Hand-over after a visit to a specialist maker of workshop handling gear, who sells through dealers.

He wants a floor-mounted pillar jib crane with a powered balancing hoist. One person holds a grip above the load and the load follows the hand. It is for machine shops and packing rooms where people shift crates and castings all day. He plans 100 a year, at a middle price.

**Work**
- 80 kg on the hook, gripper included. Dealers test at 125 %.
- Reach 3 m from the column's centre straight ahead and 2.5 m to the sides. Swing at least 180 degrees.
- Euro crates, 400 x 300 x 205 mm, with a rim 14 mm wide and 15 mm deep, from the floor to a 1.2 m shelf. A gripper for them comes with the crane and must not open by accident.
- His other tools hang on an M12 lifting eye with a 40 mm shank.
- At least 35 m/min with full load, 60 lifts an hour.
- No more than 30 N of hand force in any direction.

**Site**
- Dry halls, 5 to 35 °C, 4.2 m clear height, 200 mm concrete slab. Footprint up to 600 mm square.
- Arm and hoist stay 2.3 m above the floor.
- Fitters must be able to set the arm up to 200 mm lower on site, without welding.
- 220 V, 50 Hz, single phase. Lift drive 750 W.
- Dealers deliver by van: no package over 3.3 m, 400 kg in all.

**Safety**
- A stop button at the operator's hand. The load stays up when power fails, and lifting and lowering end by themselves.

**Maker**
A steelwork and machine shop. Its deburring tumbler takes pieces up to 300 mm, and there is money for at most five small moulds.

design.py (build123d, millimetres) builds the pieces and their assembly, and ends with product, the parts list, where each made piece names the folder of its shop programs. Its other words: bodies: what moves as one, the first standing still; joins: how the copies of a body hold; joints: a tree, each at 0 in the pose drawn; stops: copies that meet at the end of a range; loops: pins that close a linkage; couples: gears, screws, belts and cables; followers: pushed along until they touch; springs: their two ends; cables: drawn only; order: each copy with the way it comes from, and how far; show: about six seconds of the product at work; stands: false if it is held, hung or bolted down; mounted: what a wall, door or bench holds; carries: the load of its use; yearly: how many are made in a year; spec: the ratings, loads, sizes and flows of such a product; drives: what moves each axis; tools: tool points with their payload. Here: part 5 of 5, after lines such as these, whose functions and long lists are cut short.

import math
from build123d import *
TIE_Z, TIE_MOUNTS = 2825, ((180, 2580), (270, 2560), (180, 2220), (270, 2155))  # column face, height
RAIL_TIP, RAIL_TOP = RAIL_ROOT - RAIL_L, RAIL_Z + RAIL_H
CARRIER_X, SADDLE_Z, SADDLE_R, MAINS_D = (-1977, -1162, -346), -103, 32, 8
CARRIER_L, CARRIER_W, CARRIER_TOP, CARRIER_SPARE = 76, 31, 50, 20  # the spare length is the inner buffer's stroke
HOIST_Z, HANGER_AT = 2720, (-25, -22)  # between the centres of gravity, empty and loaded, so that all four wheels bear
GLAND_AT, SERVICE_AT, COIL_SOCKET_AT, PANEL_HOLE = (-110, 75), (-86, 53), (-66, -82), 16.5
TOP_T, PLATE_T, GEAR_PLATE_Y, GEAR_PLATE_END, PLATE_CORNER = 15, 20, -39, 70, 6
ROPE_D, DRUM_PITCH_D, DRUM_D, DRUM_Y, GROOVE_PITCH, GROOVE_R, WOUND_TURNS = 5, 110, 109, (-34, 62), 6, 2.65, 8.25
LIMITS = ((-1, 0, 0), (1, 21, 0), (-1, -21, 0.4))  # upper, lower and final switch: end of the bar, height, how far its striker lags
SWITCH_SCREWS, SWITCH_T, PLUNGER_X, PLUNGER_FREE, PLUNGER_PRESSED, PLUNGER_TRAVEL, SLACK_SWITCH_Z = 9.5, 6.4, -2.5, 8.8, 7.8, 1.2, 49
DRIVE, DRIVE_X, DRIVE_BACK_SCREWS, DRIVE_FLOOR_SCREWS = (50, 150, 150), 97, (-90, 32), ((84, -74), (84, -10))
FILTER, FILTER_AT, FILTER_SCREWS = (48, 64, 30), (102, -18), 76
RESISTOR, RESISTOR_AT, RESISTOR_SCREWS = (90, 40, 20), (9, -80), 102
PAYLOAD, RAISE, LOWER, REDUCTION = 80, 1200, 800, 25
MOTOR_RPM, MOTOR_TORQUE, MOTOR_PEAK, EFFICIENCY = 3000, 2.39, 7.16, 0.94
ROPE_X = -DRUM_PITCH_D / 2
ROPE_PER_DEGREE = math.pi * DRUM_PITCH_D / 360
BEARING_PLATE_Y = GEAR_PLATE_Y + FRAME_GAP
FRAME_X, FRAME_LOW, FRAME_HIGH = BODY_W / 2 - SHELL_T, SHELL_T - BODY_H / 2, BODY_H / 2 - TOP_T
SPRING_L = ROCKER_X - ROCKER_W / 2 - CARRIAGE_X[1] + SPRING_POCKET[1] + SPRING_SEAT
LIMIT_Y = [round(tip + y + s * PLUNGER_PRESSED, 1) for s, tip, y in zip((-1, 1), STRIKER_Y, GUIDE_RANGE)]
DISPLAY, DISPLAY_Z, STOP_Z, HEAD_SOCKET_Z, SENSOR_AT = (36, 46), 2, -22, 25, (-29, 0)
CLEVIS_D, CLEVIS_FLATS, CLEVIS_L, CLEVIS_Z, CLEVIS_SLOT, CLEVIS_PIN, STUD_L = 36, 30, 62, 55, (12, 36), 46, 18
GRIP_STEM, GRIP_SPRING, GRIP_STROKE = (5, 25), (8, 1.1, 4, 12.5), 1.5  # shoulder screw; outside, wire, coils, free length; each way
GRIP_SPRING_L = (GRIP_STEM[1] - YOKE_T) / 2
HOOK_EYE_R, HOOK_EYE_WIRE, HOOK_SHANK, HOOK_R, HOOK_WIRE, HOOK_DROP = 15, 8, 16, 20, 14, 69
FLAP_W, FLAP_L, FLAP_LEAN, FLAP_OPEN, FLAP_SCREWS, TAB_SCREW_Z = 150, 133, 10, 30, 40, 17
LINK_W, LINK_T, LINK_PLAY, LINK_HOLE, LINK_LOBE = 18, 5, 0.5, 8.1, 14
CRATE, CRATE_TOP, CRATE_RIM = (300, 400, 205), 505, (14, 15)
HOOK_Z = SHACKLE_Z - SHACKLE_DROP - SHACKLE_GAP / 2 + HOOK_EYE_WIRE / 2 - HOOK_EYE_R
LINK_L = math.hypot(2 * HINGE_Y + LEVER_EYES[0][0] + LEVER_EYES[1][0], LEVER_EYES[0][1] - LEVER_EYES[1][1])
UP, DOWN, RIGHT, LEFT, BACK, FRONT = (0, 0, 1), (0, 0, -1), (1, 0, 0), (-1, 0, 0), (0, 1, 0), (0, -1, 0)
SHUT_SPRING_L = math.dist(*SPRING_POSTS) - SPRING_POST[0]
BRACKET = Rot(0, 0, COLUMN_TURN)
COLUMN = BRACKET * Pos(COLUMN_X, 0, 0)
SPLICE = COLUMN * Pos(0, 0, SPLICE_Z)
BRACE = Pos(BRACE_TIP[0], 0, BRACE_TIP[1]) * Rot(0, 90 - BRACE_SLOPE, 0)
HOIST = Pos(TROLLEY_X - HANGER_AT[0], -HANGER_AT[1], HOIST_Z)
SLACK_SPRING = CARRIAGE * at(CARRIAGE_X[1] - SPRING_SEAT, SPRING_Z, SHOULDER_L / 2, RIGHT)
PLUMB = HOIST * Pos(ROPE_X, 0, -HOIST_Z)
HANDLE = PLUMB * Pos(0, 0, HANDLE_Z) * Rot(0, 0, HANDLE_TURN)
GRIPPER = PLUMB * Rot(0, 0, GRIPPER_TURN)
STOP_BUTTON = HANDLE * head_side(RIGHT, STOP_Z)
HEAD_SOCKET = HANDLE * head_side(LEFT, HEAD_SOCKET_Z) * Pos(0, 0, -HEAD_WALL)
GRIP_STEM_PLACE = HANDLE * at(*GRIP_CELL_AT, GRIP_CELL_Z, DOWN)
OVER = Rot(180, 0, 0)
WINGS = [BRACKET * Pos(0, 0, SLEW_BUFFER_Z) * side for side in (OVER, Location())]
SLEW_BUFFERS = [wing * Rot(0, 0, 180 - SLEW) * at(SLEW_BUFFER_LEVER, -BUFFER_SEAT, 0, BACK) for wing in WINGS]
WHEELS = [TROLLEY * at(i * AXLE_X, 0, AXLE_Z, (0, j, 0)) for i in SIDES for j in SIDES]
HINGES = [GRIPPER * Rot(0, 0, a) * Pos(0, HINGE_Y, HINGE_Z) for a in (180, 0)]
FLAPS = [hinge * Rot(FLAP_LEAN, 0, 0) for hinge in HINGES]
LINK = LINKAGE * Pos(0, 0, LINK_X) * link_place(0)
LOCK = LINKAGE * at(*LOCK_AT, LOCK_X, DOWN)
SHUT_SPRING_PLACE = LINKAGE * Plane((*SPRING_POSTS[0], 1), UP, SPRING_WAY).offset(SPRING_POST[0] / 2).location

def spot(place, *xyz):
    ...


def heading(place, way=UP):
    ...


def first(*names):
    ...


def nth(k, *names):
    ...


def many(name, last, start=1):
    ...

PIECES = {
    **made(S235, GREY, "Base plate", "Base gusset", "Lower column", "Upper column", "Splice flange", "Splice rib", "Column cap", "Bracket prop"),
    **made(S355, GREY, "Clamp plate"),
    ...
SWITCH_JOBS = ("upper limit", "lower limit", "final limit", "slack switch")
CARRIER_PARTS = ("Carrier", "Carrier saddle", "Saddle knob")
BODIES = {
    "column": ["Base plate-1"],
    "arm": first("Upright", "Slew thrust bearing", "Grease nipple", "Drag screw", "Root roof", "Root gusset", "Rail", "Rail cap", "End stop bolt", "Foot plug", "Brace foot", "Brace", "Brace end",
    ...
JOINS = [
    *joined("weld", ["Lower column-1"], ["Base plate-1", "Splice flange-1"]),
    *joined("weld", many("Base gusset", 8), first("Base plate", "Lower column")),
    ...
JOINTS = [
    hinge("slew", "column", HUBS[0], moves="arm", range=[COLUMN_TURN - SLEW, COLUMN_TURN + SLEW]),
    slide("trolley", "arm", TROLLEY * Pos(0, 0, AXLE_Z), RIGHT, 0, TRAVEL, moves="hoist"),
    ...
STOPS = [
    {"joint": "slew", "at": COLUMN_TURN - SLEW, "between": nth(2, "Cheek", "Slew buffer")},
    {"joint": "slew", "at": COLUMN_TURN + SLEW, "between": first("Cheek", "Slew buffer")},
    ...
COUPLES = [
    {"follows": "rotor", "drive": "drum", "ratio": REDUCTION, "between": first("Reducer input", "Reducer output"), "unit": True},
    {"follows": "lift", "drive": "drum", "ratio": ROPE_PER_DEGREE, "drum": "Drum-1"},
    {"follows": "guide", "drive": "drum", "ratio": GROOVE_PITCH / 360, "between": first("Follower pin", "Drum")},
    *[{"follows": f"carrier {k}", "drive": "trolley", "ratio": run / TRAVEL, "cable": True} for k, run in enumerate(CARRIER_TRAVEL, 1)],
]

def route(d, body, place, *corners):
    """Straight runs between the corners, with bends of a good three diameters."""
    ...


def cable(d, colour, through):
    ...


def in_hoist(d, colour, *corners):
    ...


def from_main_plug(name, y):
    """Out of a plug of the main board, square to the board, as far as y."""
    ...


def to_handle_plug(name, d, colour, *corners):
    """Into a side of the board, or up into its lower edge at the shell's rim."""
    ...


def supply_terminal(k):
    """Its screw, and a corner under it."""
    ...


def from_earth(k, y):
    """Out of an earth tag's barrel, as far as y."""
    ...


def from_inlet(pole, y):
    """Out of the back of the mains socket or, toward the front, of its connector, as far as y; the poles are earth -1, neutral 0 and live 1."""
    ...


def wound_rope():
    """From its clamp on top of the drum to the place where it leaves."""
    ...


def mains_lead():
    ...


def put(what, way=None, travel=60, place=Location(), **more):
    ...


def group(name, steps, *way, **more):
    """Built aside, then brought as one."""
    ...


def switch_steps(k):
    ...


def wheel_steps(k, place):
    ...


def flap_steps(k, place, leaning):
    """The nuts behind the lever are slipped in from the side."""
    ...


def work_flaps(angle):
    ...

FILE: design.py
COLUMN_STEPS = [
    put(many("Anchor stud", 8)),
    *group("lower column", [put("Base plate-1"), put("Lower column-1", UP), put(many("Base gusset", 8), UP, 2400), put("Splice flange-1", UP),
                            *[put(many("Splice rib", 2 * k + 2, 2 * k + 1), RIGHT, 60, SPLICE * OVER * Rot(0, 0, 90 * k)) for k in range(4)]], UP),
    put(many("Anchor washer", 8), UP), put(many("Anchor nut", 8), UP),
    *group("upper column", [put("Splice flange-2"), put("Upper column-1", UP), put(many("Splice rib", 16, 9) + many("Bracket prop", 2), UP, 1320), put("Column cap-1", UP)], UP),
    put(many("Splice bolt", 8), UP), put(many("Splice washer", 8), DOWN), put(many("Splice nut", 8), DOWN),
    *group("bracket", [put("Spine-1"), put(many("Clamp plate", 2), RIGHT, 40, BRACKET), put(many("Hinge ear", 2), LEFT, 100, BRACKET), put(many("Ear gusset", 2), UP, 90),
                       *[step for k, p in enumerate(SLEW_BUFFERS, 1) for step in (put(f"Buffer wing-{k}", BACK, 30, WINGS[k - 1]), put(f"Buffer pad-{k}", UP, 20, p), put(f"Slew buffer-{k}", UP, 20, p))]], LEFT, 60, BRACKET),
    put(many("Clamp plate", 4, 3), RIGHT, 40, BRACKET), put(many("Clamp bolt", 8), LEFT, 240, BRACKET), put(many("Clamp washer", 8), RIGHT, 40, BRACKET), put(many("Clamp nut", 8), RIGHT, 40, BRACKET),
]
ARM_STEPS = [
    put("Pivot spacer-1", UP, 20),
    *group("arm root", [
        put("Upright-1"), put("Pivot hub-1", DOWN), put("Pivot hub-2", UP), put("Root roof-1", LEFT), put(first("Cheek", "Root lug"), FRONT), put(nth(2, "Cheek", "Root lug"), BACK), put("Root gusset-1", FRONT),
        put(first("Slew thrust bearing", "Slew thrust race"), DOWN), put(first("Pivot bearing inner ring", "Pivot bearing outer ring"), DOWN),
        put(nth(2, "Pivot bearing inner ring", "Pivot bearing outer ring"), UP), put("Grease nipple-1", BACK, 20)], LEFT, 130),
    put("Pivot spacer-2", LEFT, 90), put("Pivot pin-1", DOWN, 70), put(many("Pin screw", 4), DOWN, 30), put("Pivot pin-2", UP, 70), put(many("Pin screw", 8, 5), UP, 30), put("Drag screw-1", BACK, 30),
    *group("rail", [put("Rail-1"), put(many("Crush sleeve", 3, 2), FRONT, 80), put(many("Slot bar", 2), LEFT, 480),
                    *group("inner stop", [put("Stop block-1"), put("Inner buffer-1", LEFT, 20)], DOWN, 100), put(many("Stop block screw", 2), UP),
                    *group("brace foot", [put("Brace foot-1"), put("Foot plug-1", DOWN), put(many("Foot lug", 2), UP)], UP), put(many("Foot screw", 2), UP)], path=[[-20, 0, 0], [0, 0, -140]]),
    put(many("Cheek washer", 2), FRONT), put(many("Cheek bolt", 2), FRONT, 120), put(many("Rail nut", 3, 2), BACK),
    *group("brace", [put("Brace-1"), put("Brace end-1", UP, 30, BRACE), *group("adjuster", [put("Levelling bolt-1"), put("Brace lock nut-1", DOWN, 80, BRACE)], UP, 70, BRACE)], (-0.8, 0, 0.6), 120),
    put(first("Brace tip bolt", "Brace root bolt"), FRONT, 80), put(first("Brace tip nut", "Brace root nut"), BACK),
    *[put(nth(k, *CARRIER_PARTS), LEFT, CARRIER_X[k - 1] - RAIL_TIP + CARRIER_L) for k in (3, 2, 1)],
    *group("trolley", [put("Trolley plate-1"), put(many("Trolley block", 3), BACK), put("Trolley plate-2", BACK), put(many("Axle", 2), BACK),
                       *[step for k, p in enumerate(WHEELS, 1) for step in wheel_steps(k, p)], put(many("Guide roller", 2), FRONT), put(many("Roller screw", 2), DOWN),
                       put("Upper roller-1", UP), put("Roller screw-3", UP), put("Tip buffer-1", LEFT, 20)], LEFT, 300),
    put("Rail buffer-1", LEFT, 50), put("Crush sleeve-1", FRONT, 80), put("End stop washer-1", FRONT), put("End stop bolt-1", FRONT, 100), put("End stop washer-2", BACK), put("Rail nut-1", BACK),
    put("Rail cap-1", LEFT), put(many("Rail cap screw", 2), LEFT),
]

HOIST_STEPS = [
    put("Gear plate-1"), put("Drum shroud-1", BACK), put(many("Shroud screw", 3), FRONT),
    *group("reducer", [put(first("Reducer housing", "Reducer output", "Reducer input")), put("Output key-1", LEFT)], FRONT), put(many("Reducer screw", 4), BACK),
    *group("motor", [put(first("Motor stator", "Motor rotor", "Motor brake", "Motor encoder")), put("Motor key-1", LEFT)], FRONT), put(many("Motor screw", 4), FRONT, 150),
    *group("drum", [put("Drum shaft-1"), put("Drum key-1", LEFT), put("Drum-1", BACK, 130), put("Drum spacer-1", FRONT), put("Drum spacer-2", BACK),
                    put(first("Drum bearing inner ring", "Drum bearing outer ring"), FRONT), put(nth(2, "Drum bearing inner ring", "Drum bearing outer ring"), BACK),
                    put("Rope clamp-1", UP), put(many("Rope clamp screw", 2), UP)], BACK, 120),
    *group("rope guide", [put("Guide carriage-1"), put("Follower pin-1", RIGHT), put(["Striker-1", "Striker-3"], BACK), put("Striker-2", FRONT), put("Pivot insert-1", BACK),
                          *switch_steps(4), put("Slack spring-1", RIGHT),
                          *group("rocker", [put("Slack rocker-1"), put("Guide pulley-1", FRONT), put("Rocker screw-2", FRONT)], RIGHT), put("Rocker screw-1", BACK)], LEFT, 100),
    put(many("Guide rod", 2), BACK, 140),
    *group("limit switches", [put("Switch bar-1"), *switch_steps(1), *switch_steps(2), *switch_steps(3)], LEFT), put(many("Bar screw", 2), FRONT),
    put("Bearing plate-1", BACK), put(many("Bar screw", 4, 3), BACK),
    put("Servo drive-1", RIGHT, 80), put(many("Drive screw", 2), BACK),
    put("Braking resistor-1", FRONT), put(many("Resistor screw", 2), FRONT),
    put(many("Main standoff", 4), FRONT), put("Main board-1", FRONT), put(many("Main board screw", 4), FRONT),
    *group("top", [put("Top plate-1"), put(first("Power supply", "Mains filter", "Mains socket") + many("Earth tag", 2), DOWN),
                   put(many("Filter screw", 2) + many("Socket screw", 2) + many("Earth screw", 2), DOWN), put(many("Supply screw", 4), UP)], UP),
    put(many("Frame screw", 6), UP), put("Hanger post-1", UP), put(many("Post screw", 4), UP, 100),
    *group("housing", [put("Housing shell-1"), put(many("Weld nut", 4), UP), put(many("Earth tag", 4, 3), UP), put(many("Earth screw", 4, 3), UP),
                       *group("outlet", [put("Rope outlet-1"), put("Rope bush-1", UP, 70)], DOWN), put(many("Outlet screw", 4), UP),
                       put("Mains gland-1", RIGHT), put("Mains gland nut-1", LEFT), put("Panel socket-1", UP), put("Socket nut-1", DOWN, 80), put("Panel socket-2", LEFT), put("Socket nut-2", RIGHT)], DOWN, 230),
    put(many("Floor screw", 4), DOWN, 80), put("Mains connector-1", FRONT), put("Hatch-1", LEFT), put(many("Hatch screw", 4), LEFT),
    put("Front cover-1", FRONT, 170), put("Rear cap-1", BACK), put(many("Cover screw", 4), DOWN), put(many("Cover screw", 8, 5), UP),
]
HANDLE_STEPS = [
    put("Swivel cup-1"), put("Cup bush-1", UP), put(first("Swivel thrust bearing", "Swivel thrust race"), UP), put("Load shaft-1", UP, 250),
    *group("swivel cap", [put("Swivel cap-1"), put("Cap bush-1", DOWN)], UP), put("Cup set screw-1", FRONT, 20, HANDLE), put("Weight cell-1", UP),
    *group("grip", [put("Grip tube-1"), put("Grip bush-1", DOWN), put("Grip bush-2", UP), put("Grip sleeve-1", DOWN, 170), put("Grip yoke-1", UP), put(many("Yoke screw", 3), UP)], DOWN, 220),
    *group("chassis", [put("Handle chassis-1"), put(many("Handle standoff", 4), BACK, 20, HANDLE), put("Handle board-1", BACK, 20, HANDLE), put(many("Handle board screw", 4), BACK, 20, HANDLE)],
           path=[heading(HANDLE, move) for move in ((0, 7, 0), (0, 0, 120))]),
    put("Clevis-1", UP),
    *group("grip cell", [put("Grip rod-1"), put("Grip cell-1", DOWN)], FRONT, 40, HANDLE), put("Cell screw-1", UP),
    put(many("Grip spring", 2), FRONT, 30, HANDLE), put("Grip stem-1", DOWN, 40),
    *group("upper shell", [put("Upper shell-1"), put("Display-1", FRONT, 20, HANDLE), put(first("Stop button", "Stop button head"), UP, 30, STOP_BUTTON),
                           put("Stop button nut-1", DOWN, 25, STOP_BUTTON), put("Panel socket-3", DOWN, 20, HEAD_SOCKET), put("Socket nut-3", UP, 20, HEAD_SOCKET)], UP, 170),
    *group("lower shell", [put("Lower shell-1"), put("Hand sensor-1", DOWN), put("Hand sensor nut-1", UP), put(many("Shell pillar", 2), UP), put(many("Shell screw", 2), DOWN)], DOWN, 320),
    put("Coil clamp-1", UP), put(first("Head screw", "Coil clamp screw"), UP, 80), put("Grip guard-1", DOWN), put("Load eye-1", DOWN), put("Eye set screw-1", BACK, 20, GRIPPER),
    put("Rope eye-1", UP), put("Clevis bolt-1", LEFT, 60, HANDLE), put("Clevis nut-1", RIGHT, 30, HANDLE),
    put(first("Shackle", "Hook", "Hook latch"), DOWN), put("Shackle pin-1", BACK, 50, GRIPPER),
]
GRIPPER_STEPS = [
    put("Gripper deck-1"), put(many("Gripper beam", 2), DOWN), put("Eye pad-1", UP), put("Lock plate-1", DOWN), put("Gripper eye-1", UP), put("Gripper eye nut-1", DOWN, 100),
    *flap_steps(1, HINGES[0], FLAPS[0]), *flap_steps(2, HINGES[1], FLAPS[1]),
    put("Flap link-1", DOWN, 90), put(many("Link screw", 2), LEFT, 25, GRIPPER), put("Open stop-1", RIGHT, 25, GRIPPER), put("Shut spring-1", RIGHT, 20, GRIPPER), put(many("Spring post", 2), RIGHT, 35, GRIPPER),
    *group("lock", [put(first("Lock body", "Lock pin")), put("Lock nut-1", DOWN, 40, LOCK)], UP, 30, LOCK),
]
SET_DOWN = int((CRATE_TOP - CRATE[2]) / ROPE_PER_DEGREE)
GLAND_END = (FRAME_X - 8, *GLAND_AT)
FILTER_Y = FILTER_AT[1] - FILTER[1] / 2
DRIVE_Y = BEARING_PLATE_Y - DRIVE[1] - 10

product = {
    "name": "Pillar jib crane with an 80 kg intelligent balancing hoist",
    "yearly": 100,
    "pieces": PIECES,
    "bodies": BODIES,
    "joins": JOINS,
    "joints": JOINTS,
    "stops": STOPS,
    "loops": [{"between": ["link", "flap 2"], "at": spot(LINK, LINK_L, 0, LINK_T / 2), "axis": heading(LINK)}],
    "couples": COUPLES,
    "followers": [{"joint": name, "between": [f"Switch plunger-{k}", by], "toward": -1} for k, (name, by) in enumerate(zip(SWITCH_JOBS, many("Striker", 3) + ["Slack rocker-1"]), 1)],
    "springs": [
        {"copy": "Slack spring-1", "from": ["guide", spot(SLACK_SPRING)], "to": ["rocker", spot(SLACK_SPRING, 0, 0, SPRING_L)]},
        *[{"copy": f"Grip spring-{k}", "from": ["handle", spot(GRIP_STEM_PLACE, 0, 0, z)], "to": ["grip", spot(GRIP_STEM_PLACE, 0, 0, z + way * GRIP_SPRING_L)]}
          for k, z, way in ((1, 0, 1), (2, GRIP_STEM[1], -1))],
        {"copy": "Shut spring-1", "from": ["gripper", spot(SHUT_SPRING_PLACE)], "to": ["link", spot(SHUT_SPRING_PLACE, 0, 0, SHUT_SPRING_L)]},
        # A cable that stretches and closes as a spring does, and pulls with a few newtons only
        {"copy": "Coiled cable-1", "from": ["hoist", spot(PLUMB, 0, 0, HOIST_Z + FRAME_LOW - 40)], "to": ["handle", spot(HANDLE, 0, 0, HEAD_SOCKET_Z)]},
    ],
    # 220 V, 50 Hz, 10 A: plug, 3 x 1.5 mm2 lead, festoon, gland, keyed connector, fused filter. The plug is the isolator.
    #   Earth lands first on its own screw in the shell, passes the connector to another in the top plate, and goes on to the filter and the 24 V supply.
    #   The installer bonds the column to the building's earth under an anchor nut
    #   The filter feeds the servo drive (5.5 A, 17 A peak) and the 24 V supply.
    # 24 V, 4.5 A: from the supply to the main board, fused at 2 A there: brake 0.45 A, relays 0.06 A, drive inputs 0.04 A, handle 0.1 A.
    # 5 V: a converter on each board, for controllers, bridges and display.
    # Motor (4.2 A, 13 A peak): the drive's U, V, W and earth, 4 x 1 mm2. Encoder: the drive's feedback port. Braking resistor: its chopper.
    #   The drive's torque limit is set to 150 % of the motor's rating, 84 N m at the drum, which is under the reducer's 125 N m and the weight cell's 200 kg.
    # Stop chain: 24 V, final limit switch, then for each of two force-guided relays one contact of the stop button, its coil, and the watchdog's transistor.
    #   Either relay dropping cuts the drive's torque and the brake's supply. The controller reads their back contacts, and feeds the watchdog again only after a reset on the display.
    # Brake: 24 V, both relays, the drive's own brake relay, the coil, the main board's transistor. A drive that trips drops it without the controller.
    # Upper switch, and lower and slack-rope switch in series: normally closed, straight to the drive's two limit inputs; the controller only listens.
    # Drive cable, nine cores: RS-485, two safe-torque-off lines, ground, the brake relay's two and the two limits.
    # Service socket: the board's programming port, and two pins that a key plug bridges to lower the hook off the final limit.
    # Weight cell, grip cell, hand sensor and display: the handle board, which reports by RS-485 through the coiled cable.
    # Stop button: wired straight to the coiled cable's socket in the same shell; that socket's other four pins, the display and the sensor plug in at the shell's rim.
    # On each board no two plugs share both series and pin count.
    "cables": [
        {"d": ROPE_D, "finish": "steel", "through": [["guide", spot(HOIST, ROPE_X, 0, 0), list(DOWN)], ["handle", spot(HANDLE, 0, 0, CLEVIS_Z + CLEVIS_PIN + 66), list(DOWN)]]},
        {"d": ROPE_D, "finish": "steel", "through": wound_rope()},
        cable(MAINS_D, "black", mains_lead()),
        in_hoist(2.8, "brown", GLAND_END, (119, -110, 75), (119, -185, 58), *from_inlet(1, -185)[::-1]),
        in_hoist(2.8, "blue", GLAND_END, (114, -110, 73), (112, -189, 55), *from_inlet(0, -189)[::-1]),
        in_hoist(2.8, "green", GLAND_END, (119, -112, 72), *from_earth(2, -128)[::-1]),
        in_hoist(2.8, "green", *from_earth(3, -134), (122, -134, -50), (116, -175, 10), (91, -195, 55), *from_inlet(-1, -195)[::-1]),
        in_hoist(2.8, "brown", *from_inlet(1, FILTER_Y)),
        in_hoist(2.8, "blue", *from_inlet(0, FILTER_Y)),
        in_hoist(2.8, "green", *from_inlet(-1, -85), *from_earth(0, -85)[::-1]),
        in_hoist(2.4, "green", *from_earth(1, -112), (60, -96.5, 55), *supply_terminal(2)[::-1]),
        in_hoist(2.8, "green", *from_earth(1, -76), (92, -68, 82), (92, FILTER_Y, 82)),
        in_hoist(6, "grey", (98, FILTER_Y, 68), (98, -125, 68), (109, -125, 15), (109, DRIVE_Y, 15)),
        in_hoist(2.4, "brown", (82, FILTER_Y, 68), (82, -77.5, 68), (60, -77.5, 55), *supply_terminal(0)[::-1]),
        in_hoist(2.4, "blue", (88, FILTER_Y, 68), (88, -87, 68), (60, -87, 55), *supply_terminal(1)[::-1]),
        in_hoist(2, "red", *supply_terminal(6), (-81, -134.5, 55), *[(x + 1.3, y, z) for x, y, z in from_main_plug("supply", -100)[::-1]]),
        in_hoist(2, "black", *supply_terminal(4), (-83, -115.5, 55), *[(x - 1.3, y, z) for x, y, z in from_main_plug("supply", -95)[::-1]]),
        in_hoist(7, "orange", (109, DRIVE_Y, -29), (109, -140, -29), (75, -231, 48), (15, -231, 48)),
        in_hoist(5, "green", (85, DRIVE_Y, -29), (85, -150, -29), (62, -288, 43), (11, -288, 43)),
        in_hoist(4, "white", (109, DRIVE_Y, -76), (109, -112, -76), (40, -112, -76), (40, GEAR_PLATE_Y - PLATE_T - RESISTOR[2], -76)),
        in_hoist(6, "grey", *from_main_plug("drive", -128), (-40, -128, -66), (85, -128, -66), (85, DRIVE_Y, -66)),
        in_hoist(4, "black", *from_main_plug("brake", -180), (-68, -262, 46), (-11, -262, 46)),
        in_hoist(3.5, "grey", *from_main_plug("handle", -112), (-82, -112, -73), (*COIL_SOCKET_AT, -82), (*COIL_SOCKET_AT, FRAME_LOW + 12)),
        in_hoist(3.5, "grey", *from_main_plug("service", -108), (-60, -108, 49), (70, -108, 49), (100, *SERVICE_AT), (FRAME_X - 12, *SERVICE_AT)),
        in_hoist(2.4, "black", *from_main_plug("final", -105), (-121, -105, -78), (-121, LIMIT_Y[0] - 7, -78), (-121, LIMIT_Y[0] - 7, LIMITS[2][1] - 8.5)),
        in_hoist(2.4, "black", *from_main_plug("upper", -100), (-111, -100, -75), (-111, LIMIT_Y[0] - 6, -75), (-111, LIMIT_Y[0] - 6, -8), (-119.2, LIMIT_Y[0] - 6, -8)),
        in_hoist(2.4, "black", *from_main_plug("lower", -95), (-117, -95, -74), (-117, -30, -74), (-121, LIMIT_Y[1] + 7, -74), (-121, LIMIT_Y[1] + 7, LIMITS[1][1] - 8.5)),
        cable(2.4, "black", route(2.4, "hoist", HOIST, *from_main_plug("slack", -90), (-110, -90, -83), (-110, -30, -83))
              + route(2.4, "guide", HOIST, (-108, 20, -94), (-108, 42, -94), (-108, 42, -72), (-108, 22, -72), (-103.5, 22, SLACK_SWITCH_Z + 8), (-103.5, 10, SLACK_SWITCH_Z + 8))),
        to_handle_plug("weight", 2.5, "black", (20, 0, 27), (40, 0, 27)),
        to_handle_plug("grip", 2.5, "black", (-32, -16, -20), (-43, -5, -20)),
        to_handle_plug("display", 2.5, "grey", (8, -48, 4), (8, -36, 4), (34, -36, 4), (34, 34, 4), (34, 34, -48)),
        to_handle_plug("coil", 3.5, "grey", (-42, 2, HEAD_SOCKET_Z), (-27, 2, HEAD_SOCKET_Z), (-37, 14, -6), (-37, 32, -48)),
        to_handle_plug("sensor", 2.5, "black", (*SENSOR_AT, -45), (*SENSOR_AT, -30), (-41, 20, -30), (-34, 35, -52)),
        *[cable(1.4, colour, route(1.4, "handle", HANDLE, (-42, -2, HEAD_SOCKET_Z + pin), (-35, -2, HEAD_SOCKET_Z + pin), (-35, -41, 34 + pin), (40, -41, 34 + pin),
                                   (42 + pin, -24, STOP_Z + pin), (42 + pin, -7, STOP_Z + pin))) for colour, pin in (("red", -3), ("white", -1), ("red", 1), ("yellow", 3))],
    ],
    "order": [
        *COLUMN_STEPS,
        *ARM_STEPS,
        *group("hoist", HOIST_STEPS, DOWN, 120), put("Hanger bolt-1", FRONT, 70), put("Hanger nut-1", BACK),
        # through the outlet and clamped at the hatch. The coiled cable comes with both plugs soldered on, and is wound onto the rope turn by turn
        *group("handle", HANDLE_STEPS, DOWN), put("Coil plug-1", DOWN), put("Handle plug-1", UP, 20, HEAD_SOCKET), put("Coiled cable-1", in_place="threaded"),
        *group("gripper", GRIPPER_STEPS, path=[heading(GRIPPER, move) for move in ((0, 0, 7), (0, 12, 8), (0, 50, 0))]),
        put("Crate-1", DOWN, 100),  # with the flaps swung open
        *[put(f"Tie mount-{k}", RIGHT, 20, COLUMN * Rot(0, 0, a)) for k, (a, _) in enumerate(TIE_MOUNTS, 1)],
        put("Cable tie-1", in_place="tied"), put("Mains plug-1", UP),
    ],
    "drives": [{"joint": "drum", "by": first("Motor stator", "Motor rotor"), "rated": round(MOTOR_TORQUE * REDUCTION * EFFICIENCY), "peak": round(MOTOR_PEAK * REDUCTION * EFFICIENCY),
                "speed": 6 * MOTOR_RPM / REDUCTION, "brake": True}],
    "tools": [{"on": "Hook-1", "at": spot(GRIPPER, 0, 0, HOOK_Z - HOOK_DROP - HOOK_R), "payload_kg": PAYLOAD}],
    "carries": [{"on": ["Hook-1"], "newtons": round(9.81 * PAYLOAD)}],
    "show": [
        {"move": {"drum": -600}, "seconds": 1},
        {"move": {"slew": 75, "trolley": 1200, "swivel": -90}, "seconds": 1.6},
        {"move": {"drum": SET_DOWN}, "seconds": 1.1},
        *work_flaps(FLAP_OPEN),
        {"move": {"drum": 0, "crate": SET_DOWN * ROPE_PER_DEGREE}, "seconds": 0.6},
        {"move": {"drum": SET_DOWN, "crate": 0}, "seconds": 0.6},
        *work_flaps(0),
        {"move": {"drum": 0}, "seconds": 0.5},
        {"move": {"slew": 0, "trolley": 0, "swivel": 0}, "seconds": 1.3},
    ],
    "stands": False,
    "mounted": ["Base plate-1", *many("Anchor stud", 8)],
    "spec": {"grams": 318000, "volts": 220, "watts": 750, "mates": [["Load shaft-1", "M12"]]},
}
